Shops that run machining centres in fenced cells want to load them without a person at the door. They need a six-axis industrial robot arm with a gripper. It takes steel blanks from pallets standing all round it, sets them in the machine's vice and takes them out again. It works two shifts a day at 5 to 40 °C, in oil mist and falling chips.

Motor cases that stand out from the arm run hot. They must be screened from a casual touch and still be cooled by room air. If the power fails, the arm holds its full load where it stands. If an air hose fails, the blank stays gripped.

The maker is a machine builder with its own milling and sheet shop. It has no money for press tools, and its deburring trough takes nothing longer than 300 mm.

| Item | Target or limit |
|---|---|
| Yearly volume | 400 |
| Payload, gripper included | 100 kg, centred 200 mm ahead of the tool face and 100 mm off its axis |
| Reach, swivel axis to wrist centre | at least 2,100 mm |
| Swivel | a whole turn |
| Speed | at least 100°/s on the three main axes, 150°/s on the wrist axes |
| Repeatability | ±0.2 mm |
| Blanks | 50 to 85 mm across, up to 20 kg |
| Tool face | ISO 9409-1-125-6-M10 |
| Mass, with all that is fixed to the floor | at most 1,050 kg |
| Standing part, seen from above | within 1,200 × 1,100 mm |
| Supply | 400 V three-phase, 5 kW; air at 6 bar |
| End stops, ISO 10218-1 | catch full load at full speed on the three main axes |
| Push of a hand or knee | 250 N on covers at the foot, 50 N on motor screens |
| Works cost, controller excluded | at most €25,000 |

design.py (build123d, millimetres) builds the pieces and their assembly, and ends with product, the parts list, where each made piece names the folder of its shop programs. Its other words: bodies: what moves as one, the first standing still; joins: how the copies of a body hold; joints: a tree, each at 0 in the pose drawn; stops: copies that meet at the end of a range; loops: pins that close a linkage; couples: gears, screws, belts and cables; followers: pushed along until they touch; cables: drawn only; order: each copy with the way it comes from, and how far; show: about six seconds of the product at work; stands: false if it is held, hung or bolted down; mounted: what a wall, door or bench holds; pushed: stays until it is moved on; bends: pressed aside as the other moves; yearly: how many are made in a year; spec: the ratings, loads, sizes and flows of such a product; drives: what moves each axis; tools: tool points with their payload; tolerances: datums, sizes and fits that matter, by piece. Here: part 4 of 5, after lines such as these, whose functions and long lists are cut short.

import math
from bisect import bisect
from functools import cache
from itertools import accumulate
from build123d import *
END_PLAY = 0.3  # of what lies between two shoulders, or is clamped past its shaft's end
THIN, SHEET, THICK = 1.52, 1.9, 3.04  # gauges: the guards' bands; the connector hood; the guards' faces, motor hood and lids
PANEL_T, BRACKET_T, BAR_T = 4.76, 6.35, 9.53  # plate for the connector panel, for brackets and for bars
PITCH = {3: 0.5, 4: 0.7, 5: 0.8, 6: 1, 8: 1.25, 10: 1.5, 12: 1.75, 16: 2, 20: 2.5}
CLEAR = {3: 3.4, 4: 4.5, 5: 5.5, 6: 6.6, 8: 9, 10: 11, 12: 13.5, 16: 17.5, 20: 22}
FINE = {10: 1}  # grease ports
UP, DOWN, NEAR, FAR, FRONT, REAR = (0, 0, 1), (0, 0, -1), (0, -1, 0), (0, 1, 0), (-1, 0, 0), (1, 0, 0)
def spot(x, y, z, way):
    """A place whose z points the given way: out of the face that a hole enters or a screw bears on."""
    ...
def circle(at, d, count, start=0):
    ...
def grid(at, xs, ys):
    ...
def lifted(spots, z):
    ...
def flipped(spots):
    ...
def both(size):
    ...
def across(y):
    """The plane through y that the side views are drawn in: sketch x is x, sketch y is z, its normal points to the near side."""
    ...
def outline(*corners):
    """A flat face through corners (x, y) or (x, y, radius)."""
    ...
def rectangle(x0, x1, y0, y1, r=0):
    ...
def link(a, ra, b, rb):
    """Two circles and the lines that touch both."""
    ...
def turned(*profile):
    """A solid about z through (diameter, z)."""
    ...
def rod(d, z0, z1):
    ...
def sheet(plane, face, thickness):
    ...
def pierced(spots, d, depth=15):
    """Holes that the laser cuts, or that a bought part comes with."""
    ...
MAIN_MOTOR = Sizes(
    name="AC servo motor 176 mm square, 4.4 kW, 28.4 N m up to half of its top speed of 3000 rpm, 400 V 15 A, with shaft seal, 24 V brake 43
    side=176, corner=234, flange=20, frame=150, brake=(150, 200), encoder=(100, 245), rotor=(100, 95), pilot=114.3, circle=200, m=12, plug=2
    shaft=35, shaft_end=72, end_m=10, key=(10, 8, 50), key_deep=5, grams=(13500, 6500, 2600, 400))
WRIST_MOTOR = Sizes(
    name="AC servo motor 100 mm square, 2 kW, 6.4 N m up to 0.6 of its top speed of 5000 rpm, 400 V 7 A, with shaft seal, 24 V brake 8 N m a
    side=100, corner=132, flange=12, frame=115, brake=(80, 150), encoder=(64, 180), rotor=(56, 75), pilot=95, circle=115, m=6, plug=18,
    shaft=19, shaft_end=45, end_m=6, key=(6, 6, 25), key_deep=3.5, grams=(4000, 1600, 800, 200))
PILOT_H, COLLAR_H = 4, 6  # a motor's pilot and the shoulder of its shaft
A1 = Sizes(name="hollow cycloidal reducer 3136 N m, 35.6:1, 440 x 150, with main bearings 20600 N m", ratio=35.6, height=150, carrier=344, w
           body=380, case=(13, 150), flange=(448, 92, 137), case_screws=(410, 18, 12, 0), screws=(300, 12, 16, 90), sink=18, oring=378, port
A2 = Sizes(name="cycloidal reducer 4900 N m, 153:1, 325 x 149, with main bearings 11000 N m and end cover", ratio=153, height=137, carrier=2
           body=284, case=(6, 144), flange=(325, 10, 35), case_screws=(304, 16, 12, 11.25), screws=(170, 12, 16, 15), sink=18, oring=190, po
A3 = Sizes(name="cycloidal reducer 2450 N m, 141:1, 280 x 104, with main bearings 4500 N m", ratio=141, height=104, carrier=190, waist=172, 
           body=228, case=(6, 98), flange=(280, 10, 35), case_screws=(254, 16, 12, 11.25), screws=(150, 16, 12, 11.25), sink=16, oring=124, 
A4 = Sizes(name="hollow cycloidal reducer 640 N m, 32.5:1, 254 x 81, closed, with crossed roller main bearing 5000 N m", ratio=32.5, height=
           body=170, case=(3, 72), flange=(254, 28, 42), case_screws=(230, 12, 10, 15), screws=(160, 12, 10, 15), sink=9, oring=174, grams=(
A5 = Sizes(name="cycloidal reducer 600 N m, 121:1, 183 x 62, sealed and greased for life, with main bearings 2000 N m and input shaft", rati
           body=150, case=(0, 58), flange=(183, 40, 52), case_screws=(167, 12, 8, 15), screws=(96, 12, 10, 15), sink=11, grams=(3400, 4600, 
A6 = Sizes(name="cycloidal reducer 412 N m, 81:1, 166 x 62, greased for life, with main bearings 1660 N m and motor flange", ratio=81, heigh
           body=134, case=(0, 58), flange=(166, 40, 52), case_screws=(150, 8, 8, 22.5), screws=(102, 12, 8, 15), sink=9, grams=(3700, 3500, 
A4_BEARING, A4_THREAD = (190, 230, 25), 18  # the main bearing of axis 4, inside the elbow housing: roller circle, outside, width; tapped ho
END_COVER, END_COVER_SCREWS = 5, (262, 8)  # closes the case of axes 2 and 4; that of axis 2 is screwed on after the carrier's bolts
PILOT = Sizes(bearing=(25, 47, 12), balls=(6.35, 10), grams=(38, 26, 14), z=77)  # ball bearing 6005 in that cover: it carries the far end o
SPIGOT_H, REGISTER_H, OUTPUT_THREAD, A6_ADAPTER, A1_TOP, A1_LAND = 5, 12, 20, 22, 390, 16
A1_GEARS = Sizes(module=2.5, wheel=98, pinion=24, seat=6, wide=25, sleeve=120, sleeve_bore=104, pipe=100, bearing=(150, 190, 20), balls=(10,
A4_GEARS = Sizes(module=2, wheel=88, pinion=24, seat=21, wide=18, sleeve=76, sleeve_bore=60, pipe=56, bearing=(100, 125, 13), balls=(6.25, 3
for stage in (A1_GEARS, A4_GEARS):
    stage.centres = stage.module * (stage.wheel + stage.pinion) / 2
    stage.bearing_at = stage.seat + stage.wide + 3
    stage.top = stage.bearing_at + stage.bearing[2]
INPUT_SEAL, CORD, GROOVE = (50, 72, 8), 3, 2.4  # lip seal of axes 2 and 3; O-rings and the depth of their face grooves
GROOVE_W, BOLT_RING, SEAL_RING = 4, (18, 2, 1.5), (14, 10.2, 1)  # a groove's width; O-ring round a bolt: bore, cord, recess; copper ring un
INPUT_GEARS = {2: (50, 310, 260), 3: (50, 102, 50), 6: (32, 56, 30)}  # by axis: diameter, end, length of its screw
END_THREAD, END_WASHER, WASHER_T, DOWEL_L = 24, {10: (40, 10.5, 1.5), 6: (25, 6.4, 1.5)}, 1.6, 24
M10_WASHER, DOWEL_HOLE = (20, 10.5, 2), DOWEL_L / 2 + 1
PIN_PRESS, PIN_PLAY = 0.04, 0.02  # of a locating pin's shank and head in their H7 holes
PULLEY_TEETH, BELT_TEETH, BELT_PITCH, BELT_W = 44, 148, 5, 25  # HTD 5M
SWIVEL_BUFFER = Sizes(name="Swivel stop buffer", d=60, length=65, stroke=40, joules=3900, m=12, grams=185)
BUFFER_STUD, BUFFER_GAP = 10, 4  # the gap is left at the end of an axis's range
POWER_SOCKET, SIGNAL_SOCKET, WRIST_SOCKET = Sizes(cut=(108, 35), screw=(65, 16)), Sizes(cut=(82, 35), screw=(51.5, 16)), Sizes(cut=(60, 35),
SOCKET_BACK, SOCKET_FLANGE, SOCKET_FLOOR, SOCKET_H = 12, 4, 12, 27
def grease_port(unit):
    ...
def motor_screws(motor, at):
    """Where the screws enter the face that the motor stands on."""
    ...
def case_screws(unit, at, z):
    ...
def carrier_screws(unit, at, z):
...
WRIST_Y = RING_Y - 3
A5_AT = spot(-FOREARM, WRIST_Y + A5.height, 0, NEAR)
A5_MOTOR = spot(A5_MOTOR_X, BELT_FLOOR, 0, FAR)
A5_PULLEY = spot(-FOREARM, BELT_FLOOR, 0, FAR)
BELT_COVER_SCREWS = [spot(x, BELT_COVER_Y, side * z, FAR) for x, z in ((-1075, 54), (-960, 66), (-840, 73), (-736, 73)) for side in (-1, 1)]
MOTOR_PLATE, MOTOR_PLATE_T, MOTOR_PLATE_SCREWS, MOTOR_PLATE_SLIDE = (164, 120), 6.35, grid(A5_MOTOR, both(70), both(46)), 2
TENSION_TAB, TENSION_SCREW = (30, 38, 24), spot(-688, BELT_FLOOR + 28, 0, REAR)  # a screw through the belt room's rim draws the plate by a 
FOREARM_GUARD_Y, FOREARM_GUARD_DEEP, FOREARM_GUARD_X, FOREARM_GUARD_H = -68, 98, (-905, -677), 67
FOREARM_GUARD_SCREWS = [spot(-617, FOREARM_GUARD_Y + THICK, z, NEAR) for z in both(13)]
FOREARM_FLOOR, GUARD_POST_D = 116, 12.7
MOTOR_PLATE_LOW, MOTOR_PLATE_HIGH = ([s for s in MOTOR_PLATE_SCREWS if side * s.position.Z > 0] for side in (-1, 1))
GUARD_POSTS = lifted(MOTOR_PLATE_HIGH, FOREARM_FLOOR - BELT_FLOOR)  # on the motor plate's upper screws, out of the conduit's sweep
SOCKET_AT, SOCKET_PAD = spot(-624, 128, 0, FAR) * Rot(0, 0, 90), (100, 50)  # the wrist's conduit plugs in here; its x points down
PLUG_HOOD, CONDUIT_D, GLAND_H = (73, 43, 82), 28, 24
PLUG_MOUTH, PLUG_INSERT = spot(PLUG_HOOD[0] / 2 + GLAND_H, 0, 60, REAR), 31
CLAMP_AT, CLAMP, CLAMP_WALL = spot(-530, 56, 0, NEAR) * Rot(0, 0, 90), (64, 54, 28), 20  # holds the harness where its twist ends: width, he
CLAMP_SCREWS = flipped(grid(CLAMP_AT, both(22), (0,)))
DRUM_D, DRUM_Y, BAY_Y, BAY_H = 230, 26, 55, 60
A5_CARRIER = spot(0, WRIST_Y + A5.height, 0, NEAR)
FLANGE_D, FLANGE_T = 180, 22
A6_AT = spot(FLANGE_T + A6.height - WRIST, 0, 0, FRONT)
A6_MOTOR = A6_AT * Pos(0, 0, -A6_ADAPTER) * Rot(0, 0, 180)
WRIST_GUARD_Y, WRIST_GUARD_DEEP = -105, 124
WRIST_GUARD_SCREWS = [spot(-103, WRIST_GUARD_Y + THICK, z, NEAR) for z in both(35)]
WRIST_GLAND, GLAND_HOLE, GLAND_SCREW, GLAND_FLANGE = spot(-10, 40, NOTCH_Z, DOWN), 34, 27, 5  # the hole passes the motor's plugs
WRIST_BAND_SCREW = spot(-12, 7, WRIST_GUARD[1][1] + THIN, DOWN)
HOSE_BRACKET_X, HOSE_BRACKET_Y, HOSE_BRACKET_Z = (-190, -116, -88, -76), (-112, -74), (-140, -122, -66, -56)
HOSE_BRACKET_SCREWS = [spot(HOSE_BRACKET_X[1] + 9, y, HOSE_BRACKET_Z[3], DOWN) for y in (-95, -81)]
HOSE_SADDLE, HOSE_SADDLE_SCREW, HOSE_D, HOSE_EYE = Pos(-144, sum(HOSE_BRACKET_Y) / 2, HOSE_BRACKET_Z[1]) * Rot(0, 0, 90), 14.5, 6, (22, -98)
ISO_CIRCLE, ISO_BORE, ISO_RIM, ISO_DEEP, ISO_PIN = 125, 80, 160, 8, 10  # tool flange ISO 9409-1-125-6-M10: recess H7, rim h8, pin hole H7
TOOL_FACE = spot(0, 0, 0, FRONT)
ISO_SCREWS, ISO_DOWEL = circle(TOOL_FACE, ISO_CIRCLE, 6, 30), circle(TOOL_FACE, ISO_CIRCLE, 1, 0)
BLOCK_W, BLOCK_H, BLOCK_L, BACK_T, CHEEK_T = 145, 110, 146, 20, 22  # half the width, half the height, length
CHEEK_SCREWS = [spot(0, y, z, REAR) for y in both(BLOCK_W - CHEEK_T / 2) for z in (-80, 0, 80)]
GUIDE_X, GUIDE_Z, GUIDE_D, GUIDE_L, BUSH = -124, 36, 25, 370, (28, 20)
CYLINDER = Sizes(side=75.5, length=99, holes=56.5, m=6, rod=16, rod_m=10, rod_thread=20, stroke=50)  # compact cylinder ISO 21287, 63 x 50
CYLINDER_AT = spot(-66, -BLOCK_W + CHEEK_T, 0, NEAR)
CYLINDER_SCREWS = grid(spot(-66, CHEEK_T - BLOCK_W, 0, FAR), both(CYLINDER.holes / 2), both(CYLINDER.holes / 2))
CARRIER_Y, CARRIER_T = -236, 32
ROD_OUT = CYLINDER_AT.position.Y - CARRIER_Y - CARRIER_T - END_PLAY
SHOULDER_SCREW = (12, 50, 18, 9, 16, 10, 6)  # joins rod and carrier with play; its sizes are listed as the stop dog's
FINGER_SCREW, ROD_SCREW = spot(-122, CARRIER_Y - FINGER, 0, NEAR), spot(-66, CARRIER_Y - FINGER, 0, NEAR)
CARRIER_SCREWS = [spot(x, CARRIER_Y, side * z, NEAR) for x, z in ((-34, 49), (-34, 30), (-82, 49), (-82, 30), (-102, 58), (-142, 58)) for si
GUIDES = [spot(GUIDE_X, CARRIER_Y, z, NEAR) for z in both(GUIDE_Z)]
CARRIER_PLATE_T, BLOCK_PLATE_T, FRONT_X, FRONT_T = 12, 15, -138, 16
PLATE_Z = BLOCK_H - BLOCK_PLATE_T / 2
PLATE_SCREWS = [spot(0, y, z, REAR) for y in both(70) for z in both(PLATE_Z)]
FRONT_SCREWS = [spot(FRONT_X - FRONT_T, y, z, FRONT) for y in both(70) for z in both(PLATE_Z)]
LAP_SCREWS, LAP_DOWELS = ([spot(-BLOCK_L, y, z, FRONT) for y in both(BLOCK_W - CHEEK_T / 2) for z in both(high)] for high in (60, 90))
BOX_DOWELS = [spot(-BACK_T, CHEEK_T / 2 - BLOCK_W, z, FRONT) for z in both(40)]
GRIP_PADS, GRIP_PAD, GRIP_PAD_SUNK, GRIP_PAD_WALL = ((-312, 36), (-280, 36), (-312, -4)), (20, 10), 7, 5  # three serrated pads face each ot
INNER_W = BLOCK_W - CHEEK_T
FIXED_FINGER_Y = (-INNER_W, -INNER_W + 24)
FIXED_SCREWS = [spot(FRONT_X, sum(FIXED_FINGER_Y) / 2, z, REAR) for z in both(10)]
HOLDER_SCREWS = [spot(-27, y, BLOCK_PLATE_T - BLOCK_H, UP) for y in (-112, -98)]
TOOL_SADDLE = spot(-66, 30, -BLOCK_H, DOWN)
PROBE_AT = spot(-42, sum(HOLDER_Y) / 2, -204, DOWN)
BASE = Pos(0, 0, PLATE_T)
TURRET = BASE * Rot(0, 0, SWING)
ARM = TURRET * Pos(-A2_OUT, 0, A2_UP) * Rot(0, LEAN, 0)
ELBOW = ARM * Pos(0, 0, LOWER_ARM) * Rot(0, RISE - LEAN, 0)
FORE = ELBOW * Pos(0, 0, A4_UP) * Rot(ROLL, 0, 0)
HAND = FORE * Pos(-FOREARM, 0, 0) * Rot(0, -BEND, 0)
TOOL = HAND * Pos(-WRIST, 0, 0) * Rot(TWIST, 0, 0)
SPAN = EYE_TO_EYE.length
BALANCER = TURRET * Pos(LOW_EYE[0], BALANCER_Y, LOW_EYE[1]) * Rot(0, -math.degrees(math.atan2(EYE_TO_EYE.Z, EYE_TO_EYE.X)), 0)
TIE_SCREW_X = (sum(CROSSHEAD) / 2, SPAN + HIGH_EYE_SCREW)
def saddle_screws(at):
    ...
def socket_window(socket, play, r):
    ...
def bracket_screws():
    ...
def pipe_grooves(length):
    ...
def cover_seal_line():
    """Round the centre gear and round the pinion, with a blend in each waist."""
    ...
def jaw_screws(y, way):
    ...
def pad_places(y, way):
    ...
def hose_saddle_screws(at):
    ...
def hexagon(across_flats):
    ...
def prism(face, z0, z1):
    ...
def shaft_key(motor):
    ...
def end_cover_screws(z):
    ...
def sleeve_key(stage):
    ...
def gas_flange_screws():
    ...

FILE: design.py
def insert(size, play, top):
    """A plug's insert, or its room in the socket: keyed by a cut corner."""
    x, y = size.cut[0] / 2 - 3 - play, 14 - play
    return prism(outline((-x, -y), (x, -y), (x, y - 6), (x - 6, y), (-x, y)), SOCKET_FLOOR, top)


@cache
def make_socket(size):
    x, y = size.screw
    with BuildPart() as socket:
        add([prism(rectangle(*both(x + 5), *both(y + 5.7), 4), 0, SOCKET_FLANGE), prism(socket_window(size, 0, 3), -SOCKET_BACK, SOCKET_H)])
        add(insert(size, 0, SOCKET_H), mode=Mode.SUBTRACT)
        pierced(socket_screws(size, Pos(0, 0, SOCKET_FLANGE)), CLEAR[4], SOCKET_FLANGE)
        if size is WRIST_SOCKET:  # the plug is locked by two screws
            add([s * prism(rectangle(-13, 6, -6, 6, 2), 3 - SOCKET_H, 0) for s in plug_screws(0)])
            pierced(plug_screws(0), 6, 14)
    return socket.part


def plug_screws(z):
    return circle(Pos(0, 0, SOCKET_H + z), PLUG_HOOD[1] + 14, 2, 90)


def make_conduit_plug():  # z = 0 is the socket's foot; its contacts aren't drawn
    long, wide, top = PLUG_HOOD
    with BuildPart() as plug:
        add([prism(rectangle(*both(long / 2), *both(wide / 2), 6), SOCKET_H, top), PLUG_MOUTH * rod(CONDUIT_D + 7, -GLAND_H - 4, 0), insert(WRIST_SOCKET, 0.3, PLUG_INSERT)])
        add([s * prism(link((0, 0), 6, (-8, 0), 8), 0, 8) for s in plug_screws(0)])
        add([prism(socket_window(WRIST_SOCKET, -3, 3), PLUG_INSERT, top - 4), PLUG_MOUTH * rod(CONDUIT_D, -GLAND_H - 12, 0)], mode=Mode.SUBTRACT)
        pierced(plug_screws(8), CLEAR[6], 8)
    return plug.part


def make_air_inlet():
    with BuildPart() as fitting:
        add([rod(AIR_INLET_D, -AIR_INLET_L, 0), prism(hexagon(17), 0, 6), rod(12, 6, 12)])
        add(rod(6, -AIR_INLET_L, 12), mode=Mode.SUBTRACT)
    return fitting.part


def make_air_inlet_nut():
    with BuildPart() as nut:
        add(prism(hexagon(17), 0, 2.5) - rod(AIR_INLET_D, 0, 2.5))
    return nut.part


@cache
def make_gland():
    with BuildPart() as gland:
        add([prism(rectangle(*both(GLAND_SCREW + 7), -19.5, 19.5, 8), 0, GLAND_FLANGE), turned((0, 0), (CONDUIT_D + 7, 0), (CONDUIT_D + 7, GLAND_H - 4), (CONDUIT_D + 3, GLAND_H), (0, GLAND_H))])
        add([rod(CONDUIT_D - 2, 0, 8), rod(CONDUIT_D, 8, GLAND_H)], mode=Mode.SUBTRACT)
        pierced(grid(Pos(0, 0, GLAND_FLANGE), both(GLAND_SCREW), (0,)), CLEAR[5])
    return gland.part


def make_valve_manifold():
    with BuildPart() as manifold:
        add([prism(rectangle(-50, 50, -24, 24, 3), 0, 14), prism(rectangle(-16, 30, -28, 28, 3), 14, 104)])
        add([prism(rectangle(-18, 32, -30, 30) - rectangle(-15, 29, -27, 27), z, z + 1.5) for z in (34, 52, 70, 88)], mode=Mode.SUBTRACT)  # five slices
        add([at * turned((0, -2), (11, -2), (11, 8), (14, 8), (14, 22), (0, 22)) for at in VALVE_PORTS])
        add([spot(x, -28, z, NEAR) * turned((0, -1), (12, -1), (12, 10), (9, 10), (9, 26), (0, 26)) for x, z in ((-4, 25), (18, 25), (18, 61))])  # silencers
        pierced(flipped([VALVE_AT.inverse() * s for s in VALVE_SCREWS]), 5, 11)
        pierced(VALVE_PEGS[::2], 8, 8)
    return manifold.part


def make_valve_node():
    with BuildPart() as node:
        add(prism(rectangle(-58, -16, -24, 52, 4), 14, 104))
        add([NODE_PORT * rod(15, -2, 18), VALVE_PEGS[0] * rod(8, -8, 0)])
        pierced([VALVE_PEGS[1]], 8, 8)
    return node.part


def make_valve_plug():
    with BuildPart() as plug:
        sheet(across(46), outline((-58, 104), (-8, 104), (-8, 144, 4), (-52, 144, 6), (-62, 130, 4)), 66)
        add(VALVE_PEGS[1] * rod(8, -8, 0))
    return plug.part


def make_valve_coils():
    with BuildPart() as coils:
        add([prism(rectangle(-4, 26, y, y + 15, 2), 108, 148) for y in (-24, -7, 10)] + [prism(rectangle(-6, 28, -26, 27, 2), 104, 110), VALVE_PEGS[2] * rod(8, -8, 0)])
        pierced([VALVE_PEGS[3]], 8, 8)
    return coils.part


def make_valve_knob():
    with BuildPart() as knob:
        add(turned((0, -8), (8, -8), (8, 0), (16, 0), (16, 27), (13, 30), (0, 30)))
    return knob.part


def make_input_module():
    with BuildPart() as module:
        add(prism(rectangle(-68, 70, -30, 30, 5), 0, 32))
        add([at * rod(14, -2, 16) for at in MODULE_PORTS])
        pierced([MODULE_AT.inverse() * s for s in lifted(MODULE_SCREWS, 32)], CLEAR[5], 32)
        pierced([MODULE_AT.inverse() * s for s in lifted(MODULE_SCREWS, 32)], 10, 18)
    return module.part


# ================================================================ the pieces, their places and the order of assembly
PIECES, PLACES, BODIES, JOINS = {}, {}, {"frame": []}, []
CREAM, BLACK, GREY, BRIGHT = "#e9e8d2 paint", "black paint", "#8c8e90 paint", "bright steel"
IRON, A356, ALUMINIUM, MILD, DC01, C45, GEAR_STEEL = "ductile iron", "aluminium A356", "aluminium 6061-T6", "mild steel S235", "steel DC01", "steel C45", "case-hardening steel 16MnCr5"
TOUGH_STEEL = "alloy steel 42CrMo4"  # quenched and tempered as sold

def fit(name, entry, body, places):
    """Notes copies of a piece on a body, and gives their names."""
    PIECES[name] = entry
    known = PLACES.setdefault(name, [])
    names = [f"{name}-{len(known) + k + 1}" for k in range(len(places))]
    known += places
    BODIES.setdefault(body, []).extend(names)
    return names


def made(name, material, finish, body, *places):
    return fit(name, {"folder": name.lower().replace(" ", "_"), "material": material, "finish": finish}, body, places)


def bought(name, what, material, finish, grams, body, *places, **more):
    return fit(name, {"bought": what, "material": material, "finish": finish, "grams": grams, **more}, body, places)


def threads(spots, m, depth, male=False, pitch=None):
    return [{"male": male, "d": m, "pitch": pitch or PITCH[m], "from": point(s), "to": point(s * Pos(0, 0, -depth))} for s in spots]


def point(at):
    return [round(v, 3) for v in at.position]


def way(at):
    return [round(v, 6) for v in Plane(at).z_dir]


def way_by(at, length):
    return [round(v * length, 3) for v in way(at)]


def put(names, at, travel):
    """These copies come in against the z of the place."""
    return {"put": names, "from": way(at), "travel": travel}


def first(names):
    return {"put": names}


def group(name, steps, at, travel):
    return [{"group": name, "steps": steps}, put(["@" + name], at, travel)]


def joined(names, others, how):
    JOINS.extend([a, b, how] for a in names for b in others)
    return names


def screws(m, length, body, frame, spots, travel=0, black=False):
    """Class 10.9. All that move with the arm, or carry it, go in with medium-strength thread lock."""
    places, locked = [frame * s for s in spots], body != "frame" or m >= 12
    entry = {"bought": f"ISO4762 M{m}x{length}", "finish": "blackened steel" if m > 12 or black else "zinc steel"}
    return put(fit(f"Cap screw M{m}x{length}" + " black" * black + " with thread lock" * locked, entry, body, places), places[0], travel or length + 3)


def off_axis(p):
    return Vector(0, p.Y, p.Z)


def ring_of_screws(m, length, body, frame, spots, outward, deep=0):
    """Screws with something above them: each is brought in from the side."""
    aside = lambda s: list((frame * Pos(outward(s.position).normalized() * 150)).position - frame.position)
    return [{"put": [name], "path": [way_by(frame * s, length + deep + 3), aside(s)]} for name, s in zip(screws(m, length, body, frame, lifted(spots, -deep))["put"], spots)]


def washers(m, body, frame, spots):
    return put(fit(f"Washer M{m}", {"bought": f"ISO7089 M{m}"}, body, [frame * s for s in spots]), frame * spots[0], 4)


def dowels(d, body, frame, spots, into):
    return put(joined(fit(f"Dowel {d}", {"bought": f"ISO2338 {d}x{DOWEL_L}"}, body, lifted([frame * s for s in spots], -DOWEL_L / 2)), into, "press"), frame * spots[0], DOWEL_L)


def locating_pin(d, body, at, into, kind="Diamond"):
    """The x of a diamond pin's place lies on the line to the pilot or round pin that it works with."""
    pin = bought(f"{kind} pin {d}", f"{kind.lower()} locating pin {d} x {DOWEL_L}, hardened, press-in shank {d + PIN_PRESS:g}, head {d - PIN_PLAY:g}", "steel", "ground steel", round(0.14 * d * d), body, at * Pos(0, 0, -DOWEL_L / 2))
    return put(joined(pin, into, "press"), at, DOWEL_L)


def pin_pair(d, body, frame, spots, into, turn=0):
    return [locating_pin(d, body, frame * spots[0], into, "Round"), locating_pin(d, body, frame * spots[1] * Rot(0, 0, turn), into)]


def o_ring(bore, body, *places, cord=CORD):
    return fit(f"O-ring {bore}x{cord}", {"bought": f"ORING {bore}x{cord}"}, body, places)


def key(size, body, at):
    name = "x".join(map(str, size))
    return put(bought(f"Key {name}", f"parallel key DIN6885 A {name.replace('x', ' x ')}, steel C45", C45, BRIGHT, round(math.prod(size) * 0.0075), body, at), at, size[1])


def grease_plugs(body, frame, spots):
    thread = threads([Pos(0, 0, -1.5)], 10, 6.5, True, FINE[10])
    places = [frame * s for s in spots]
    return [put(bought("Sealing ring", "copper sealing ring DIN7603 A 10 x 14 x 1", "copper", "copper", 0.6, body, *places), places[0], 4),
            put(bought("Grease plug", "screw plug DIN908 M10x1, steel, hexagon socket 5", MILD, "zinc steel", 7, body, *lifted(places, SEAL_RING[2]), threads=thread), places[0], 10)]


def saddle(body, at, length=12, travel=15):
    return [put(bought("Harness saddle", f"two-hole saddle clamp for {BUNDLE} mm, zinc steel, with protective wrap", "mild steel", "zinc steel", 45, body, at), at, travel), screws(6, length, body, at, saddle_screws(Pos(0, 0, SADDLE_T)), travel)]


def earth(body, at, length=12, travel=15):
    return [put(bought("Earth lug", "ring terminal M6 for 4 mm2, tinned copper", "copper", "tin", 2, body, at), at, travel), screws(6, length, body, at, [Pos(0, 0, LUG_T)], travel)]


def angle_bracket(body, at):
    return [put(made("Angle bracket", MILD, CREAM, body, at), at, 10), screws(6, 16, body, at, lifted(ANGLE_SCREWS, BRACKET_T))]


def end_screw(motor, body, at):
    """The washer and screw that hold a hub on a shaft's end."""
    end, (d, bore, t) = at * Pos(0, 0, motor.shaft_end + END_PLAY), END_WASHER[motor.end_m]
    washer = bought(f"End washer M{motor.end_m}", f"large or penny washer M{motor.end_m}, {d} x {t}, zinc steel", "mild steel", "zinc steel", round(d * d * t * 0.0058), body, end)
    return [put(washer, end, 4), screws(motor.end_m, 20, body, end, [Pos(0, 0, t)])]


def servo(axis, motor, body, at):
    """A motor, with the key in its shaft."""
    size, rotor = "Main" if motor is MAIN_MOTOR else "Wrist", f"rotor {axis}"
    parts = [bought(f"{size} motor stator", motor.name, "steel", BLACK, motor.grams[0], body, at),
             bought(f"{size} motor rotor", motor.name, "steel", BRIGHT, motor.grams[1], rotor, at, threads=threads([Pos(0, 0, motor.shaft_end)], motor.end_m, END_THREAD)),
             bought(f"{size} motor brake", motor.name, "steel", "dark grey paint", motor.grams[2], body, at),
             bought(f"{size} motor encoder", motor.name, "aluminium", BLACK, motor.grams[3], body, at)]
    return [first(sum(parts, [])), key(motor.key, rotor, at * shaft_key(motor))]


def motor_seal(motor, body, at):
    return put(o_ring(round(motor.pilot) - 2 * CORD, body, at * Pos(0, 0, PILOT_H + GROOVE - CORD / 2)), at * FLIP, 10)


def motor_bolts(motor, body, at):
    return screws(motor.m, 40 if motor is MAIN_MOTOR else 25, body, at, motor_screws(motor, Pos(0, 0, -motor.flange)))


def reducer(axis, unit, case_body, carrier_body, places):
    tapped_case = {2: threads(end_cover_screws(0), 5, 10), 4: threads(case_screws(unit, Pos(), unit.flange[2]), 10, unit.flange[2] - unit.flange[1]), 6: threads(motor_screws(WRIST_MOTOR, Pos(0, 0, -A6_ADAPTER)), WRIST_MOTOR.m, 16)}
    port = threads([grease_port(unit)], 10, 10, pitch=FINE[10]) if axis < 4 else []
    output = threads(carrier_screws(unit, Pos(), unit.height), unit.screws[2], OUTPUT_THREAD + 2)
    tapped_carrier = {3: threads([Pos(0, 0, unit.height)], 10, 12, pitch=FINE[10]), 4: threads(flipped(carrier_screws(unit, Pos(), 0)), 10, A4_THREAD), 5: output, 6: output}.get(axis, [])
    return (bought(f"Axis {axis} reducer case", unit.name, "steel", CREAM if axis < 5 else "blackened steel", unit.grams[0], case_body, places[0], threads=tapped_case.get(axis, []) + port)
            + bought(f"Axis {axis} reducer carrier", unit.name, "steel", "blackened steel", unit.grams[1], carrier_body, places[1], threads=tapped_carrier))


def reducer_input(axis, unit, body, at, **more):
    return bought(f"Axis {axis} reducer input", unit.name, "steel", BRIGHT, unit.grams[2], body, at, **more)


def case_pin(unit, body, at, link):
    return locating_pin(unit.dowel[0], body, *case_dowel(unit, at), [f"{link}-1"])


def carrier_pin(unit, body, at, link):
    return locating_pin(unit.dowel[0], body, *carrier_dowel(unit, at), [f"{link}-1"])


def carrier_seal(unit, body, at):
    return put(o_ring(unit.oring, body, at * Pos(0, 0, GROOVE - CORD / 2)), at * FLIP, 8)


def carrier_bolts(unit, length, body, at):
    return screws(unit.screws[2], length, body, at, carrier_screws(unit, Pos(), unit.height - unit.sink))


def ball_bearing(label, what, grams, body, shaft, at):  # the cage stands with the outer ring
    return (bought(f"{label} bearing outer ring", what, "bearing steel", "ground steel", grams[0], body, at) + bought(f"{label} bearing inner ring", what, "bearing steel", "ground steel", grams[1], shaft, at)
            + bought(f"{label} bearing balls", what, "steel balls in a brass cage", "brass", grams[2], body, at))


def centre_stage(label, stage, axis, body, at):
    """Key, centre gear and its bearing, on the sleeve of a hollow reducer."""
    gears, back, (bore, outside, wide) = f"centre gear {axis}", at * FLIP, stage.bearing
    rings = ball_bearing(label, f"thin section bearing {bore} x {outside} x {wide}, radial, {stage.kn} kN", stage.grams, body, gears, back * Pos(0, 0, stage.bearing_at))
    return [key(stage.key, gears, at * sleeve_key(stage)), put(made(f"{label} centre gear", GEAR_STEEL, BRIGHT, gears, back * Pos(0, 0, stage.seat)), back, stage.top), put(rings, back, wide + 3)]


def geared_motor(label, axis, motor, body, at):
    steps = [*servo(axis, motor, body, at), put(made(f"{label} pinion", GEAR_STEEL, BRIGHT, f"rotor {axis}", at), at, motor.shaft_end), *end_screw(motor, f"rotor {axis}", at)]
    return [motor_seal(motor, body, at), *group(f"axis {axis} motor", steps, at * FLIP, motor.shaft_end + 20), motor_bolts(motor, body, at)]


def direct_motor(axis, unit, motor, body, at):
    end, length = INPUT_GEARS[axis][1:]
    if axis == 2:
        long = bought("Shaft bolt", f"socket head shaft bolt M10 x {length}, class 12.9, with thread lock", "steel", "blackened steel", 170, "rotor 2", at * Pos(0, 0, end), threads=threads([Pos(0, 0, 32 - length)], 10, 32, True))
    bolt = put(long, at, length + 3) if axis == 2 else screws(motor.end_m, length, f"rotor {axis}", at, [Pos(0, 0, end)])
    steps = [*servo(axis, motor, body, at), put(reducer_input(axis, unit, f"rotor {axis}", at), at, motor.shaft_end), bolt]
    return [*group(f"axis {axis} motor", steps, at * FLIP, end + 20), motor_bolts(motor, body, at)]


def pipe(label, stage, length, body, at, frame, spots):
    tube = made(f"{label} guide pipe", ALUMINIUM, "aluminium", body, at)
    rings = [{"put": o_ring(stage.pipe - 5, body, at * Pos(0, 0, z)), "in_place": "opened"} for z in pipe_grooves(length)]
    return [*group(f"{label.lower()} pipe", [first(tube), *rings], at, length + 5), screws(5, 12, body, frame, lifted(spots, PIPE_FLANGE_T))]


def buffers(size, body, frame, seats):
    what = f"crash buffer {size.d} x {size.length}, elastomer, {size.joules} J over {size.stroke} mm, with stud M{size.m}"
    return [put(bought(size.name, what, "polyurethane rubber", "black rubber", size.grams, body, frame * at, threads=threads([Pos()], size.m, BUFFER_STUD, True)), frame * at, BUFFER_STUD + 3) for at in seats]


def seal_and_buffers(hub, body, link, frame, at, axis):
    seal = bought("Input seal", "rotary shaft seal 50 x 72 x 8, type A, nbr", "rubber", "black rubber", 37, body, frame * at * Pos(0, 0, -SPIGOT_H - INPUT_SEAL[2] - 2))
    return [put(joined(seal, [f"{link}-1"], "press"), frame * at, 20), carrier_pin(hub.unit, body, frame * at, link), *buffers(hub.stop.buffer, body, frame, buffer_seats(hub.stop, axis))]


def end_cover():
    at = ARM * HUBS[0].at
    cover = bought("Axis 2 reducer cover", A2.name, "steel", "blackened steel", 4500, "lower arm", at, threads=threads([Pos(0, 0, A2.case[1] + END_COVER)], 10, 10, pitch=FINE[10]))
    rings = ball_bearing("Pilot", "deep groove ball bearing 6005, 25 x 47 x 12, open, 11 kN", PILOT.grams, "lower arm", "rotor 2", at * Pos(0, 0, PILOT.z))
    joined(rings[:1], cover, "press")
    steps = [first(cover), put(rings, at * FLIP, 15), put(o_ring(A2.carrier, "lower arm", at * Pos(0, 0, A2.case[1] - CORD / 2)), at * FLIP, 8)]
    return [*group("end cover", steps, at, 80), screws(5, 12, "lower arm", at, end_cover_screws(END_COVER))]


def stop_dog():
    at, (d, length, _, _, thread, m, _) = BASE * DOG_AT, DOG_SCREW
    dog = made("Stop dog", TOUGH_STEEL, "blackened steel", "stop dog", at * Pos(0, 0, DOG_PLAY) * Rot(0, 0, 180 - DOG_LEAN))
    pin = bought("Dog screw", f"shoulder screw ISO7379 {d} x {length}, M{m}, class 12.9, with thread lock", "steel", "blackened steel", 410, "frame", at * Pos(0, 0, -DOG_SCREW_IN), threads=threads([Pos()], m, thread, True))
    return [*buffers(SWIVEL_BUFFER, "frame", BASE, A1_BUFFERS), put(dog, at, 60), put(pin, at, length + thread + 3)]


def hose_saddle(body, at):
    return [put(bought("Hose saddle", f"two-hole saddle clamp for three lines of {HOSE_D} mm, zinc steel", "mild steel", "zinc steel", 4, body, at), at, 10), screws(4, 10, body, at, hose_saddle_screws(Pos(0, 0, 1)))]


def grip_pads(body, y, out):
    seats, (d, high) = pad_places(y, out), GRIP_PAD
    pads = bought("Grip pad", f"round gripper pad {d} x {high}, serrated, tool steel 60 HRC, tapped M5", "steel", "blackened steel", 22, body, *[TOOL * s for s in seats], threads=threads([FLIP], 5, 6))
    return [put(pads, TOOL * seats[0], high), screws(5, 10, body, TOOL, flipped(lifted(seats, -GRIP_PAD_WALL)))]


def close_hub(label, hub, body, port):
    at = ARM * spot(0, hub.far, hub.z, FAR)
    return [*grease_plugs(body, ARM * hub.at, [Pos(0, 0, port)]), *grease_plugs("lower arm", ARM * hub.at, [grease_port(hub.unit)]), put(made(f"{label} hub cap", DC01, CREAM, "lower arm", at), at, 10), screws(6, 12, "lower arm", ARM, lifted(hub.cap_screws, THICK))]


def washed(length, body, frame, spots, sheet):
    return [washers(6, body, frame, lifted(spots, sheet)), screws(6, length, body, frame, lifted(spots, sheet + WASHER_T))]


def guard(label, body, frame, spots, deep, length, posts=()):
    face = made(f"{label} guard face", DC01, CREAM, body, frame)
    welded = [made(f"{label} guard band", DC01, CREAM, body, frame)] + [made("Guard post", MILD, CREAM, body, frame * s) for s in posts]
    steps = [first(face), *[put(joined(names, face, "weld"), frame * FROM[FAR], 10) for names in welded]]
    return [*group(f"{label.lower()} guard", steps, frame * FROM[NEAR], deep + 10), *washed(length, body, frame, spots, THICK)]


def eye_bearing(eye, body, pin_body, at):
    what, at = "spherical plain bearing GE40, 40 x 62 x 28, maintenance-free, PTFE fabric on hard chrome", at * FROM[NEAR]
    rings = joined(bought("Pivot bearing outer ring", what, "bearing steel", "blackened steel", 180, body, at), eye, "press") + bought("Pivot bearing inner ring", what, "bearing steel", BRIGHT, 140, pin_body, at)
    covers = [put(made("Pivot ring", C45, "blackened steel", pin_body, side * Pos(0, 0, (EYE_BEARING[2] + RING_T) / 2)), side, RING_T + 2) for side in (at, at * FLIP)]
    return [put(rings, at, EYE_W), *covers]


def pivot(label, body, at, length):
    end = at * Pos(0, 0, -length) * FLIP
    return [put(made(f"{label} pivot pin", C45, CREAM, body, at), at, length + 3), screws(6, 20, body, at, circle(Pos(0, 0, PIN_FLANGE_T), PIN_CIRCLE, 8)),
            put(made("Pin retainer", C45, "zinc steel", body, end), end, 5), screws(6, 20, body, end, circle(Pos(0, 0, RETAINER[1]), PIN_END_CIRCLE, 4, 45))]


def pulley(name, kind, grams, body, at):
    wheel = bought(name, f"timing pulley HTD 5M, {PULLEY_TEETH} teeth, for {BELT_W} mm, {kind}, bore 19 with keyway", "steel", "blackened steel", grams, body, at)
    return [put(wheel, at, WRIST_MOTOR.shaft_end), *end_screw(WRIST_MOTOR, body, at)]


def harness_clamp():
    """It goes in by the window of the axis 5 motor."""
    at = FORE * CLAMP_AT
    block = bought("Harness clamp", f"two-shell cable clamp for {BUNDLE} mm, with rubber insert and brass nuts M6", "PA6", "black plastic", 55, "forearm", at, threads=threads([CLAMP_AT.inverse() * s for s in CLAMP_SCREWS], 6, 11))
    return [{"put": block, "path": [way_by(at, 3), way_by(FORE * FROM[FRONT], 250), way_by(at, 160)]}, screws(6, 30, "forearm", FORE, lifted(CLAMP_SCREWS, CLAMP_WALL))]


def conduit_steps():
    """The wrist's loop comes ready-made: its motor plugs go in through the gland's hole, and its other end plugs into the forearm."""
    at, gland, inserts = FORE * SOCKET_AT, HAND * WRIST_GLAND, "size 10 B, keyed, 4 x 40 A 830 V, 17 x 10 A 160 V, 2 x air + PE"
    return [put(bought("Wrist socket", f"modular panel socket {inserts}", "aluminium", GREY, 190, "forearm", at, threads=threads(plug_screws(0), 6, 14)), at, 25), screws(4, 12, "forearm", at, socket_screws(WRIST_SOCKET, Pos(0, 0, SOCKET_FLANGE))),
            put(bought("Conduit plug", f"modular plug {inserts}, in a hood for {CONDUIT_D} mm conduit", "aluminium", GREY, 280, "forearm", at), at, 25), screws(6, 20, "forearm", at, plug_screws(8)),
            put(bought("Conduit gland", f"conduit gland for {CONDUIT_D} mm, polyamide, with two-hole flange and gasket", "PA6", "black plastic", 25, "wrist", gland), gland, 50), screws(5, 16, "wrist", gland, grid(Pos(0, 0, GLAND_FLANGE), both(GLAND_SCREW), (0,)))]


FLIP = Rot(180, 0, 0)
FROM = {side: spot(0, 0, 0, side) for side in (UP, DOWN, NEAR, FAR, FRONT, REAR)}
SWIVEL, SHOULDER, ELBOW_JOINT = TURRET * A1_AT, TURRET * A2_AT, ELBOW * A3_AT
ROLLER = ELBOW * A4_AT * Rot(0, 0, 180 / A4_GEARS.wheel)  # half a tooth on, to mesh with the pinion
HIGH = BALANCER * Pos(SPAN, 0, 0)
PIPE_CLAMP = TURRET * Rot(0, 0, -90)  # the saddle over the pipe faces the far side, where a driver reaches it


def base_steps():
    swivel = reducer(1, A1, "frame", "turret", (BASE * A1_AT, SWIVEL)) + reducer_input(1, A1, "centre gear 1", SWIVEL)
    turret = [first(made("Turret", IRON, CREAM, "turret", TURRET)), carrier_pin(A1, "turret", SWIVEL, "Turret"),
              put(made("Stop striker", TOUGH_STEEL, "blackened steel", "turret", TURRET), TURRET * STRIKER_AT, STRIKER_IN + 5), screws(12, 45, "turret", TURRET, lifted(STRIKER_SCREWS, STRIKER_T - 13))]
    steps = [first(made("Base", IRON, CREAM, "frame", BASE)), case_pin(A1, "frame", BASE * A1_AT, "Base"), put(swivel, BASE, 30), screws(12, 50, "frame", BASE, flipped(case_screws(A1, A1_AT, A1.flange[1] + 13))),
             *grease_plugs("frame", BASE * A1_AT, [grease_port(A1)]), carrier_seal(A1, "turret", SWIVEL),
             put(o_ring(BOLT_RING[0], "turret", *carrier_screws(A1, SWIVEL, BOLT_RING[2] - BOLT_RING[1] / 2), cord=BOLT_RING[1]), BASE, 5), *centre_stage("Swivel", A1_GEARS, 1, "turret", SWIVEL), *group("turret", turret, BASE, 80), carrier_bolts(A1, 160, "turret", SWIVEL)]
    anchor = threads([Pos()], 16, ANCHOR_L, True)
    return [first(made("Floor plate", MILD, "#4f586e paint", "frame", Pos())),
            put(bought("Anchor washer", "large or penny washer ISO7093 M16, 50 x 3, zinc steel", "mild steel", "zinc steel", 41, "frame", *ANCHORS), BASE, 5),
            put(bought("Floor anchor", "bonded anchor bolt M16 x 150", "steel", "zinc steel", 100, "frame", *lifted(ANCHORS, 3), threads=anchor), BASE, ANCHOR_L + 3),
            *pin_pair(A1.dowel[0], "frame", BASE, FOOT_DOWELS, ["Floor plate-1"]), *group("swivel", steps, BASE, 20), *ring_of_screws(20, 50, "frame", BASE, FOOT_BOLTS, lambda p: Vector(p.X, min(p.Y, 0), 0)), *stop_dog(),
            *pipe("Swivel", A1_GEARS, PIPE_L, "turret", TURRET * PIPE_AT, PIPE_CLAMP, [s for s in PIPE_SCREWS if s.position.X < 0]), *grease_plugs("turret", TURRET, A1_GREASE),
            put(made("Harness bracket", DC01, CREAM, "turret", PIPE_CLAMP), BASE, 10), screws(5, 16, "turret", PIPE_CLAMP, lifted(bracket_screws(), PIPE_FLANGE_T + THICK)),
            *geared_motor("Swivel", 1, MAIN_MOTOR, "turret", TURRET * A1_MOTOR)]


def arm_steps():
    steps = [first(made("Lower arm", IRON, CREAM, "lower arm", ARM))]
    for axis, hub, body, at in ((2, HUBS[0], "turret", SHOULDER), (3, HUBS[1], "elbow", ELBOW_JOINT)):
        steps += [case_pin(hub.unit, "lower arm", ARM * hub.at, "Lower arm"), put(reducer(axis, hub.unit, "lower arm", body, (ARM * hub.at, at)), at * FLIP, hub.unit.height + 20),
                  screws(12, 50, "lower arm", ARM, flipped(case_screws(hub.unit, hub.at, hub.unit.flange[1]))), carrier_seal(hub.unit, body, at)]
    housing = made("Elbow housing", IRON, CREAM, "elbow", ELBOW)
    cover_dowel = dowels(8, "elbow", ELBOW, COVER_DOWELS, housing)  # pressed on the bench, with the bare housing's front face on the anvil
    return [*seal_and_buffers(HUBS[0], "turret", "Turret", TURRET, A2_AT, A2_AXIS), *balancer_steps(), *group("lower arm", steps, SHOULDER, 130), carrier_bolts(A2, 150, "turret", SHOULDER),
            *direct_motor(2, A2, MAIN_MOTOR, "turret", TURRET * A2_MOTOR), *end_cover(), *close_hub("Shoulder", HUBS[0], "lower arm", A2.case[1] + END_COVER), *pivot("Upper", "lower arm", ARM * HIGH_PIN, EAR_Y[1] - EAR_Y[0] + PIN_GRIP),
            *group("elbow", [first(housing), cover_dowel, *seal_and_buffers(HUBS[1], "elbow", "Elbow housing", ELBOW, A3_AT, Pos())], ELBOW_JOINT * FLIP, 60), carrier_bolts(A3, 110, "elbow", ELBOW_JOINT),
            *direct_motor(3, A3, MAIN_MOTOR, "elbow", ELBOW * A3_MOTOR), *close_hub("Elbow", HUBS[1], "elbow", A3.height)]


def balancer_steps():
    """The gas spring goes in empty, and is filled once both its pins are in."""
    spring = f"nitrogen gas spring {GAS_D} x {GAS_STROKE[1] - GAS_STROKE[0]} stroke, 140 bar, 22 kN extended and 32 kN pushed in, with flange and filling valve"
    cylinder = bought("Gas spring cylinder", spring, "steel", BLACK, 9100, "balancer", BALANCER, threads=threads(gas_flange_screws(), 10, 23) + threads([GAS_VALVE], 8, 8) + threads(GAS_PLUGS, 4, 8))
    piston = bought("Gas spring rod", spring, "steel", "chrome", 4500, "balancer yoke", BALANCER, threads=threads([spot(CROSSHEAD[1] - 3, 0, 0, FRONT)], 12, 27))
    valve = bought("Gas spring valve", spring, "brass", "yellow plastic", 25, "balancer", BALANCER * GAS_VALVE, threads=threads([Pos()], 8, 8, True))
    low, high = made("Lower eye", C45, CREAM, "balancer", BALANCER), made("Upper eye", C45, CREAM, "balancer yoke", HIGH)
    steps = [first(cylinder + piston + valve), screws(4, 6, "balancer", BALANCER, GAS_PLUGS), put(bought("Rod bellows", "rubber bellows 45 x 66 x 180", "rubber", "black rubber", 90, "balancer yoke", BALANCER, flexible=True), BALANCER * FROM[FRONT], 190),
             put(made("Crosshead", C45, CREAM, "balancer yoke", BALANCER), BALANCER * FROM[FRONT], 10), screws(12, 45, "balancer yoke", BALANCER, [spot(CROSSHEAD[0] + 13, 0, 0, FRONT)])]
    for side, out in ((-1, NEAR), (1, FAR)):
        steps += [put(made("Side bar", MILD, CREAM, "balancer", BALANCER * Pos(0, side * (YOKE_W + BAR_T) / 2, 0)), BALANCER * FROM[out], 10)]
        steps += group("lower eye", [first(low), *eye_bearing(low, "balancer", "turret", BALANCER)], BALANCER * FROM[FAR], 10) if side < 0 else []
        holes = [spot(x, side * (YOKE_W / 2 + BAR_T), z, out) for x, z in SIDE_BAR_SCREWS]
        steps += [washers(10, "balancer", BALANCER, holes), screws(10, 30, "balancer", BALANCER, lifted(holes, M10_WASHER[2]))]
    for side, out in ((-1, DOWN), (1, UP)):
        steps += [put(made("Tie bar", MILD, CREAM, "balancer yoke", BALANCER * Pos(0, 0, side * (YOKE_H + BAR_T) / 2)), BALANCER * FROM[out], 10)]
        steps += group("upper eye", [first(high), *eye_bearing(high, "balancer yoke", "lower arm", HIGH)], BALANCER * FROM[UP], 10) if side < 0 else []
        steps += [screws(10, 30, "balancer yoke", BALANCER, [spot(x, y, side * (YOKE_H / 2 + BAR_T), out) for x in TIE_SCREW_X for y in both(TIE_SCREW_Y)])]
    return [*group("balancer", steps, BALANCER * FROM[UP], 250), *pivot("Lower", "turret", TURRET * LOW_PIN, LUG_Y[1] - LUG_Y[0] + PIN_GRIP)]


def forearm_steps():
    at, rear, roll_motor = ELBOW * A4_AT, ELBOW * COVER_AT, geared_motor("Roll", 4, WRIST_MOTOR, "elbow", ELBOW * A4_MOTOR)
    unit = reducer(4, A4, "forearm", "elbow", (FORE * A4_CASE, at)) + reducer_input(4, A4, "centre gear 4", ROLLER)
    drive, wheel = FORE * A5_MOTOR, FORE * A5_PULLEY
    motor = [*servo(5, WRIST_MOTOR, "forearm", drive), put(made("Motor plate", MILD, "zinc steel", "forearm", drive), drive, 50), screws(6, 20, "forearm", drive, motor_screws(WRIST_MOTOR, Pos(0, 0, -WRIST_MOTOR.flange))), *pulley("Motor pulley", "without flanges", 750, "rotor 5", drive)]
    shaft = threads([A5_AT.inverse() * A5_PULLEY * Pos(0, 0, WRIST_MOTOR.shaft_end)], WRIST_MOTOR.end_m, END_THREAD)
    bend = reducer(5, A5, "forearm", "wrist", (FORE * A5_AT, HAND * A5_CARRIER)) + reducer_input(5, A5, "input 5", FORE * A5_AT, threads=shaft)
    seal = bought("Cover seal", f"O-ring {cover_seal_line().length / math.pi - CORD:.0f} x {CORD}, NBR 70", "rubber NBR", "black rubber", 7, "elbow", rear * FLIP * Pos(0, 0, CORD / 2 - GROOVE))
    cover = [first(made("Gear cover", ALUMINIUM, CREAM, "elbow", ELBOW)), put(seal, rear * FLIP, 5)]
    belt = f"timing belt HTD {BELT_TEETH * BELT_PITCH}-5M-{BELT_W}, {BELT_TEETH} teeth"
    arm = [first(made("Forearm", A356, CREAM, "forearm", FORE)), case_pin(A4, "forearm", FORE * A4_CASE, "Forearm"), case_pin(A5, "forearm", FORE * A5_AT, "Forearm")]
    return [carrier_pin(A4, "elbow", at, "Elbow housing"), *group("roll reducer", [first(unit), carrier_seal(A4, "elbow", at)], at, 70),
            screws(10, 25, "elbow", at, flipped(carrier_screws(A4, Pos(), A4_AT.position.X - GEAR_ROOM_X + A4.sink))), *centre_stage("Roll", A4_GEARS, 4, "elbow", ROLLER),
            *group("gear cover", cover, rear, 20), screws(8, 30, "elbow", ELBOW, lifted(COVER_SCREWS, COVER_X - ROLL_X[1] - 9)),
            *grease_plugs("elbow", ELBOW, COVER_GREASE), *pipe("Roll", A4_GEARS, TUBE_L, "elbow", ELBOW * TUBE_AT, ELBOW, TUBE_SCREWS), *roll_motor,
            *group("forearm", arm, at, 45), *ring_of_screws(10, 30, "forearm", FORE, case_screws(A4, A4_CASE, A4.flange[2] + ROOT_T), off_axis), *harness_clamp(),
            *group("bend reducer", [first(bend), key(WRIST_MOTOR.key, "input 5", wheel * shaft_key(WRIST_MOTOR))], FORE * A5_AT, 110), screws(8, 30, "forearm", FORE, case_screws(A5, A5_AT, A5.flange[2])), *pulley("Belt pulley", "flanged", 780, "input 5", wheel),
            *group("axis 5 motor", motor, drive, 250),
            {"put": bought("Timing belt", belt, "rubber", "black rubber", 70, "forearm", wheel, flexible=True), "in_place": "wound"},  # laid round the flanged pulley, then slid over the plain one
            screws(6, 30, "forearm", FORE, [TENSION_SCREW]), *washed(20, "forearm", FORE, MOTOR_PLATE_LOW, MOTOR_PLATE_T)]


def wrist_steps():
    at, face = HAND * A6_AT, TOOL * TOOL_FACE
    drive = [first(reducer(6, A6, "wrist", "flange", (at, face * Pos(0, 0, -FLANGE_T - A6.height)))), motor_seal(WRIST_MOTOR, "wrist", HAND * A6_MOTOR), *direct_motor(6, A6, WRIST_MOTOR, "wrist", HAND * A6_MOTOR)]
    wrist = [first(made("Wrist body", A356, CREAM, "wrist", HAND)), carrier_pin(A5, "wrist", HAND * A5_CARRIER, "Wrist body"), case_pin(A6, "wrist", at, "Wrist body")]
    flange = [first(made("Tool flange", C45, "blackened steel", "flange", face)), carrier_pin(A6, "flange", face * Pos(0, 0, -FLANGE_T - A6.height), "Tool flange")]
    bolts = carrier_screws(A5, A5_CARRIER, A5.height + WRIST_Y - BAY_Y - A5.sink)  # at 28 kN each their friction carries 2400 N m
    return [*group("wrist", wrist, HAND * A5_CARRIER, 20), washers(10, "wrist", HAND, bolts), screws(10, 35, "wrist", HAND, lifted(bolts, M10_WASHER[2])),
            *group("axis 6 drive", drive, at, 280), screws(8, 30, "wrist", HAND, case_screws(A6, A6_AT, A6.flange[2])),
            *group("tool flange", flange, face, 20), screws(8, 30, "flange", face, carrier_screws(A6, Pos(), -A6.sink)), *conduit_steps()]

def cover_steps():
    """The harness is drawn in first; the saddles close over it."""
    posts, board = grid(BOARD_AT, both(BOARD_HOLES[0]), both(BOARD_HOLES[1])), BASE * BOARD_AT
    standoff = threads([Pos(0, 0, BOARD_POST), FLIP], 3, BOARD_POST / 2)
    cells = threads(flipped([BATTERY_AT.inverse() * s for s in BATTERY_SCREWS]), 4, 11)
    lid = [first(made("Battery lid", DC01, "#5d5c5a paint", "frame", BASE)),
           put(bought("Board standoff", "brass spacer M3 x 10, tapped through", "brass", "brass", 2, "frame", *[BASE * s for s in lifted(posts, -BOARD_POST)], threads=standoff), board, 5),
           screws(3, 8, "frame", BASE, flipped(lifted(posts, -BOARD_POST - THICK))), put(made("Backup board", "FR4", "green", "frame", board), board, 5), screws(3, 6, "frame", BASE, lifted(posts, BOARD_T)),
           put(bought("Encoder battery", "lithium thionyl chloride pack 3.6 V 15 Ah, not rechargeable, with diodes, fuse and lead", "ABS", "blue plastic", 115, "frame", BASE * BATTERY_AT), board, 5),
           put(bought("Battery pad", "foam pad 3 mm, cut to the battery box", "foam", "black foam", 0.7, "frame", BASE * BATTERY_AT * Pos(0, 0, BATTERY_ROOM[2] - BATTERY_PAD[2])), board, 5),
           put(bought("Battery tray", "battery box 52 x 78 x 35 with brass inserts M4", "ABS", "black plastic", 45, "frame", BASE * BATTERY_AT, threads=cells), board, 35), screws(4, 12, "frame", BASE, flipped(lifted(BATTERY_SCREWS, -THICK)))]
    rear, nut = BASE * PANEL_AT, BASE * AIR_INLET * Pos(0, 0, -PANEL_T) * FLIP
    panel = [first(made("Connector plate", MILD, "zinc steel", "frame", BASE)),
             put(bought("Power socket", "modular panel socket size 24 B, keyed, 20 x 40 A 830 V, 17 x 10 A 160 V + PE", "aluminium", GREY, 380, "frame", BASE * SOCKETS[0]), rear, 25),
             put(bought("Signal socket", "rectangular panel socket size 16 B, keyed, 72 x 10 A 250 V + PE", "aluminium", GREY, 240, "frame", BASE * SOCKETS[1]), rear, 25), screws(4, 10, "frame", BASE, lifted(SOCKET_SCREWS, SOCKET_FLANGE)),
             put(bought("Air inlet", "push-in bulkhead fitting M14x1 for 6 mm hose, 10 bar", "brass", "nickel", 22, "frame", BASE * AIR_INLET, threads=threads([Pos()], AIR_INLET_D, AIR_INLET_L, True, 1)), rear, AIR_INLET_L + 3),
             put(bought("Air inlet nut", "lock nut M14x1, nickel-plated brass", "brass", "nickel", 2, "frame", nut, threads=threads([Pos(0, 0, 2.5)], AIR_INLET_D, 2.5, pitch=1)), nut, AIR_INLET_L)]
    island, at = "valve island, five double-solenoid 5/2 valves 24 V 1 W, 6 bar, with bus node, regulator and check valve in its supply", ELBOW * VALVE_AT
    valves = [first(made("Valve bracket", MILD, GREY, "elbow", ELBOW)),
              put(bought("Valve manifold", island, "aluminium", "aluminium", 900, "elbow", at, threads=threads(flipped([VALVE_AT.inverse() * s for s in VALVE_SCREWS]), 5, 11)) + bought("Valve bus node", island, "PA6", "#56585a plastic", 350, "elbow", at)
                  + bought("Valve terminal box", island, "PA6", "#aab0bd plastic", 120, "elbow", at) + bought("Valve coils", island, "PA6", "black plastic", 180, "elbow", at) + bought("Valve regulator knob", island, "PA6", "#2a4cb0 plastic", 15, "elbow", at * VALVE_PEGS[3]), at, 5),
              screws(5, 16, "elbow", ELBOW, flipped(lifted(VALVE_SCREWS, -BRACKET_T)))]
    JOINS.extend([f"Valve {a}-1", f"Valve {b}-1", "press"] for a, b in (("bus node", "manifold"), ("terminal box", "bus node"), ("coils", "manifold"), ("regulator knob", "coils")))
    return [*saddle("frame", BASE * BASE_SADDLE, 10, BOX_H), *earth("frame", BASE * BASE_EARTH, 10, BOX_H), *saddle("turret", PIPE_CLAMP * PIPE_SADDLE, 8), *saddle("turret", TURRET * DECK_SADDLE), *[step for s in ARM_SADDLES for step in saddle("lower arm", ARM * s)],
            *earth("lower arm", ARM * ARM_EARTH), *angle_bracket("elbow", ELBOW * HARNESS_BRACKET), *saddle("elbow", ELBOW * ELBOW_SADDLE, 8),
            *group("battery lid", lid, BASE, 45), screws(5, 12, "frame", BASE, lifted(LID_SCREWS, THICK)), *group("connector plate", panel, rear, 25), screws(5, 12, "frame", BASE, lifted(PANEL_SCREWS, PANEL_T)),
            put(made("Connector hood", DC01, CREAM, "frame", BASE), BASE, 170), screws(5, 12, "frame", BASE, lifted(HOOD_SCREWS, SHEET)),
            put(made("Side cover", DC01, BLACK, "frame", BASE), FROM[NEAR], 70), screws(5, 12, "frame", BASE, lifted(SIDE_SCREWS, THICK), black=True),
            put(made("Guard bracket", MILD, CREAM, "turret", *[TURRET * Pos(x, 0, 0) for x in BRACKET_X]), TURRET * FROM[NEAR], 10), screws(6, 20, "turret", TURRET, lifted(BRACKET_SCREWS, BRACKET_T)),
            *angle_bracket("turret", TURRET * GUARD_STAY), *guard("Shoulder", "turret", TURRET, SHOULDER_GUARD_SCREWS, SHOULDER_GUARD_DEEP, 12), *washed(10, "turret", TURRET, [GUARD_STAY * ANGLE_HOLES[1]], THIN),
            *guard("Elbow", "elbow", ELBOW, ELBOW_GUARD_SCREWS, ELBOW_GUARD_DEEP, 12), *washed(12, "elbow", ELBOW, [ELBOW_BAND_SCREW], THIN),
            *guard("Forearm", "forearm", FORE, FOREARM_GUARD_SCREWS, FOREARM_FLOOR - FOREARM_GUARD_Y, 16, GUARD_POSTS), *washed(30, "forearm", FORE, MOTOR_PLATE_HIGH, MOTOR_PLATE_T),
            put(made("Belt cover", DC01, CREAM, "forearm", FORE), FORE * FROM[FAR], 10), screws(5, 12, "forearm", FORE, lifted(BELT_COVER_SCREWS, THICK)),
            *guard("Wrist", "wrist", HAND, WRIST_GUARD_SCREWS, WRIST_GUARD_DEEP, 16), *washed(12, "wrist", HAND, [WRIST_BAND_SCREW], THIN),
            put(made("Motor hood", DC01, CREAM, "elbow", ELBOW), ELBOW * FROM[REAR], 200), screws(6, 12, "elbow", ELBOW, lifted(MOTOR_HOOD_SCREWS, THICK)),
            *group("valves", valves, ELBOW * FROM[NEAR], 100), screws(8, 20, "elbow", ELBOW, lifted(VALVE_BRACKET_SCREWS, BRACKET_T)),
            put(made("Module post", MILD, GREY, "elbow", ELBOW * POST_AT), at, 10), screws(6, 16, "elbow", ELBOW, lifted(POST_SCREWS, BRACKET_T)),
            put(bought("Input module", "fieldbus input module, 8 inputs, 24 V 0.2 A, M12 plugs", "PA6", "black plastic", 320, "elbow", ELBOW * MODULE_AT), at, 10), screws(5, 20, "elbow", ELBOW, lifted(MODULE_SCREWS, 14))]


def gripper_steps():
    """The gripper is built on the bench. Its back plate goes on the flange first, and the rest is screwed to that from behind, as one unit: axis 6 turns each screw to the open side."""
    front, rear, near, far, pale = TOOL * FROM[FRONT], TOOL * FROM[REAR], TOOL * FROM[NEAR], TOOL * FROM[FAR], "anodised aluminium"
    air, at = f"compact air cylinder, bore 63, stroke {CYLINDER.stroke}, double acting, 6 bar, with position sensors and pilot-operated check valves", TOOL * CYLINDER_AT
    cylinder = (bought("Gripper cylinder", air, "aluminium", "aluminium", 1000, "flange", at)
                + bought("Gripper piston", air, "steel", "chrome", 300, "jaw", at, threads=threads([Pos(0, 0, ROD_OUT)], CYLINDER.rod_m, CYLINDER.rod_thread)))
    fixed = [first(made("Fixed finger", C45, "blackened steel", "flange", TOOL)), *grip_pads("flange", FIXED_FINGER_Y[0] + GRIP_PAD_SUNK, NEAR)]
    box = [first(made("Gripper front plate", ALUMINIUM, pale, "flange", TOOL)), *group("fixed finger", fixed, front, 10), screws(10, 35, "flange", TOOL, FIXED_SCREWS)]
    for label, side, out in (("near", -1, NEAR), ("far", 1, FAR)):
        wall, seats = made(f"Gripper {label} cheek", ALUMINIUM, pale, "flange", TOOL), [TOOL * spot(GUIDE_X, side * (INNER_W + 1), z, out) for z in both(GUIDE_Z)]
        bushes = joined(bought("Guide bush", f"wrapped composite bush {GUIDE_D} x {BUSH[0]} x {BUSH[1]}", "mild steel strip with sintered bronze and PTFE lining", "tin-plated steel", 19, "flange", *seats), wall, "press")
        steps = [first(wall), put(bushes, seats[0], CHEEK_T + 2), *pin_pair(6, "flange", TOOL, [s for s in lifted(LAP_DOWELS, -4) if s.position.Y * side > 0], wall, 90)]
        if side < 0:
            steps += [put(cylinder, far, ROD_OUT + 5), screws(CYLINDER.m, 110, "flange", TOOL, lifted(CYLINDER_SCREWS, CYLINDER.length))]
        box += group(f"{label} cheek", steps, rear, 20)
    decks = made("Gripper deck", ALUMINIUM, pale, "flange", *[TOOL * Pos(0, 0, z) for z in both(PLATE_Z)])
    probe = bought("Touch probe", "sprung touch pin M6", "steel", BRIGHT, 12, "flange", TOOL * PROBE_AT, threads=threads([Pos()], 6, 10, True))
    under = [first(decks[:1]), put(made("Probe holder", ALUMINIUM, pale, "flange", TOOL), TOOL * PROBE_AT, 10), screws(6, 30, "flange", TOOL, HOLDER_SCREWS), put(probe, TOOL * PROBE_AT, 14)]
    shafts = bought("Guide shaft", f"precision shaft {GUIDE_D} f7 x {GUIDE_L}, hardened, one end tapped M10", "steel", "chrome", 1410, "jaw", *[TOOL * s for s in lifted(GUIDES, -CARRIER_PLATE_T)], threads=threads([Pos()], 10, 22))
    jaw = [first(made("Jaw", C45, "blackened steel", "jaw", TOOL * Pos(0, CARRIER_Y, 0))), *grip_pads("jaw", CARRIER_Y + GRIP_PAD_WALL, FAR)]
    finger = [first(made("Moving finger", C45, "blackened steel", "jaw", TOOL)), *group("jaw", jaw, far, 10), screws(6, 16, "jaw", TOOL, jaw_screws(CARRIER_Y + GRIP_PAD_WALL, FAR))]
    carrier = [first(made("Carrier plate", ALUMINIUM, "#1e1e20 anodised aluminium", "jaw", TOOL)), put(made("Carrier block", ALUMINIUM, "#1e1e20 anodised aluminium", "jaw", TOOL), far, 10), screws(6, 25, "jaw", TOOL, CARRIER_SCREWS), put(shafts, far, 20),
               washers(10, "jaw", TOOL, GUIDES), screws(10, 30, "jaw", TOOL, lifted(GUIDES, M10_WASHER[2])), *group("moving finger", finger, near, 10), screws(12, 45, "jaw", TOOL, lifted([FINGER_SCREW], -17), black=True)]
    coupling = bought("Shoulder screw", "shoulder screw ISO7379 12 x 50, M10, with thread lock", "steel", "blackened steel", 65, "jaw", at * Pos(0, 0, ROD_OUT), threads=threads([Pos()], CYLINDER.rod_m, SHOULDER_SCREW[4], True))
    box += [screws(6, 20, "flange", TOOL, lifted(LAP_SCREWS, FRONT_T - BLOCK_L - FRONT_X)), *group("lower deck", under, TOOL * FROM[DOWN], 25), put(decks[1:], TOOL, 20), screws(6, 30, "flange", TOOL, FRONT_SCREWS),
            *group("carrier", carrier, near, GUIDE_L), put(coupling, at, 70)]
    back = made("Gripper back plate", ALUMINIUM, "dark grey anodised aluminium", "flange", TOOL)
    bracket = [first(made("Hose bracket", ALUMINIUM, "aluminium", "wrist", HAND)), *hose_saddle("wrist", HAND * HOSE_SADDLE)]
    return [put(made("Centring ring", C45, "blackened steel", "flange", front), front, 10), locating_pin(ISO_PIN, "flange", TOOL * ISO_DOWEL[0], ["Tool flange-1"]), put(back, front, 20), screws(10, 30, "flange", TOOL, lifted(ISO_SCREWS, BACK_T - 11)),
            *pin_pair(8, "flange", TOOL, BOX_DOWELS, back, 90), *group("gripper", box, front, 30), *ring_of_screws(8, 30, "flange", TOOL, CHEEK_SCREWS, off_axis, 9), *ring_of_screws(6, 25, "flange", TOOL, PLATE_SCREWS, off_axis, 7),
            *group("hose bracket", bracket, HAND * FROM[DOWN], 10), screws(6, 20, "wrist", HAND, lifted(HOSE_BRACKET_SCREWS, HOSE_BRACKET_Z[3] - HOSE_BRACKET_Z[2]), 105), *hose_saddle("flange", TOOL * TOOL_SADDLE)]


ORDER = [*base_steps(), *arm_steps(), *forearm_steps(), *wrist_steps(), *cover_steps(), *gripper_steps()]


# ================================================================ the product
def hinge(name, on, moves, at, span=None):
    return {"name": name, "type": "hinge", "on": on, "moves": moves, "at": point(at), "axis": way(at), **({"range": list(span)} if span else {})}


def drive(axis, size, copy, rated, speed):
    return {"joint": f"axis {axis}", "by": [f"{size} motor stator-{copy}", f"{size} motor rotor-{copy}"], "rated": rated, "peak": 2.5 * rated, "speed": speed, "brake": True}


def reduced(axis, unit, follower):
    output = {2: "cover", 4: "case"}.get(axis, "carrier")
    return {"follows": follower, "drive": f"axis {axis}", "ratio": unit.ratio, "between": [f"Axis {axis} reducer input-1", f"Axis {axis} reducer {output}-1"], "unit": True}


def geared(axis, label, stage):
    return {"follows": f"rotor {axis}", "drive": f"centre gear {axis}", "ratio": -stage.wheel / stage.pinion, "between": [f"{label} pinion-1", f"{label} centre gear-1"]}


def copies(name):
    return [f"{name}-{k + 1}" for k in range(len(PLACES[name]))]


def seat(at, d, position=None):
    """A bore of fit H7, by a point on its axis."""
    return {"at": point(at * Pos(0, 0, -3)), "d": d, "size": "H7", "ra": 1.6, **({"position": position} if position else {})}


def spigot(at, d, size, position):
    return {**seat(at, d, position), "size": size}


def drawing(at, d, face, *features):
    """Datum A is the face that lies round the register of diameter d, datum B that register."""
    return {"general": "ISO 2768-mK", "datums": [point(at * Pos(0, face / 2, 0)), point(at * Pos(0, d / 2, -3))], "features": [seat(at, d), *features]}


def on(body, frame, *points):
    return [(body, (frame * Pos(*p)).position, None) for p in points]


def leaving(body, at):
    return [(body, at.position, Plane(at).z_dir)]


def entering(body, at):
    return [(body, at.position, -Plane(at).z_dir)]


def passing(body, frame, *stations):
    """Points that each have their heading."""
    return [(body, (frame * Pos(*p)).position, ((frame * Pos(*heading)).position - frame.position).normalized()) for p, heading in stations]


def clamped(body, at):
    """Through a saddle, along its y."""
    return passing(body, at, *[((0, y, BUNDLE / 2), FAR) for y in both(SADDLE_W / 2)])


def headings(stations):
    points = [p for _, p, _ in stations]
    steps = [(b - a).normalized() for a, b in zip(points, points[1:])]
    return [given or (a + b).normalized() for (_, _, given), a, b in zip(stations, [steps[0], *steps], [*steps, steps[-1]])]


def strand(slot, line, side=FAR):
    """The way of one cable in the harness: to the side of its middle and across that, without twist."""
    side, out = Vector(side), []
    for (body, p, _), heading in zip(line, headings(line)):
        side = (side - heading * side.dot(heading)).normalized()
        out.append((body, p + side * slot[0] + side.cross(heading) * slot[1], heading))
    return out
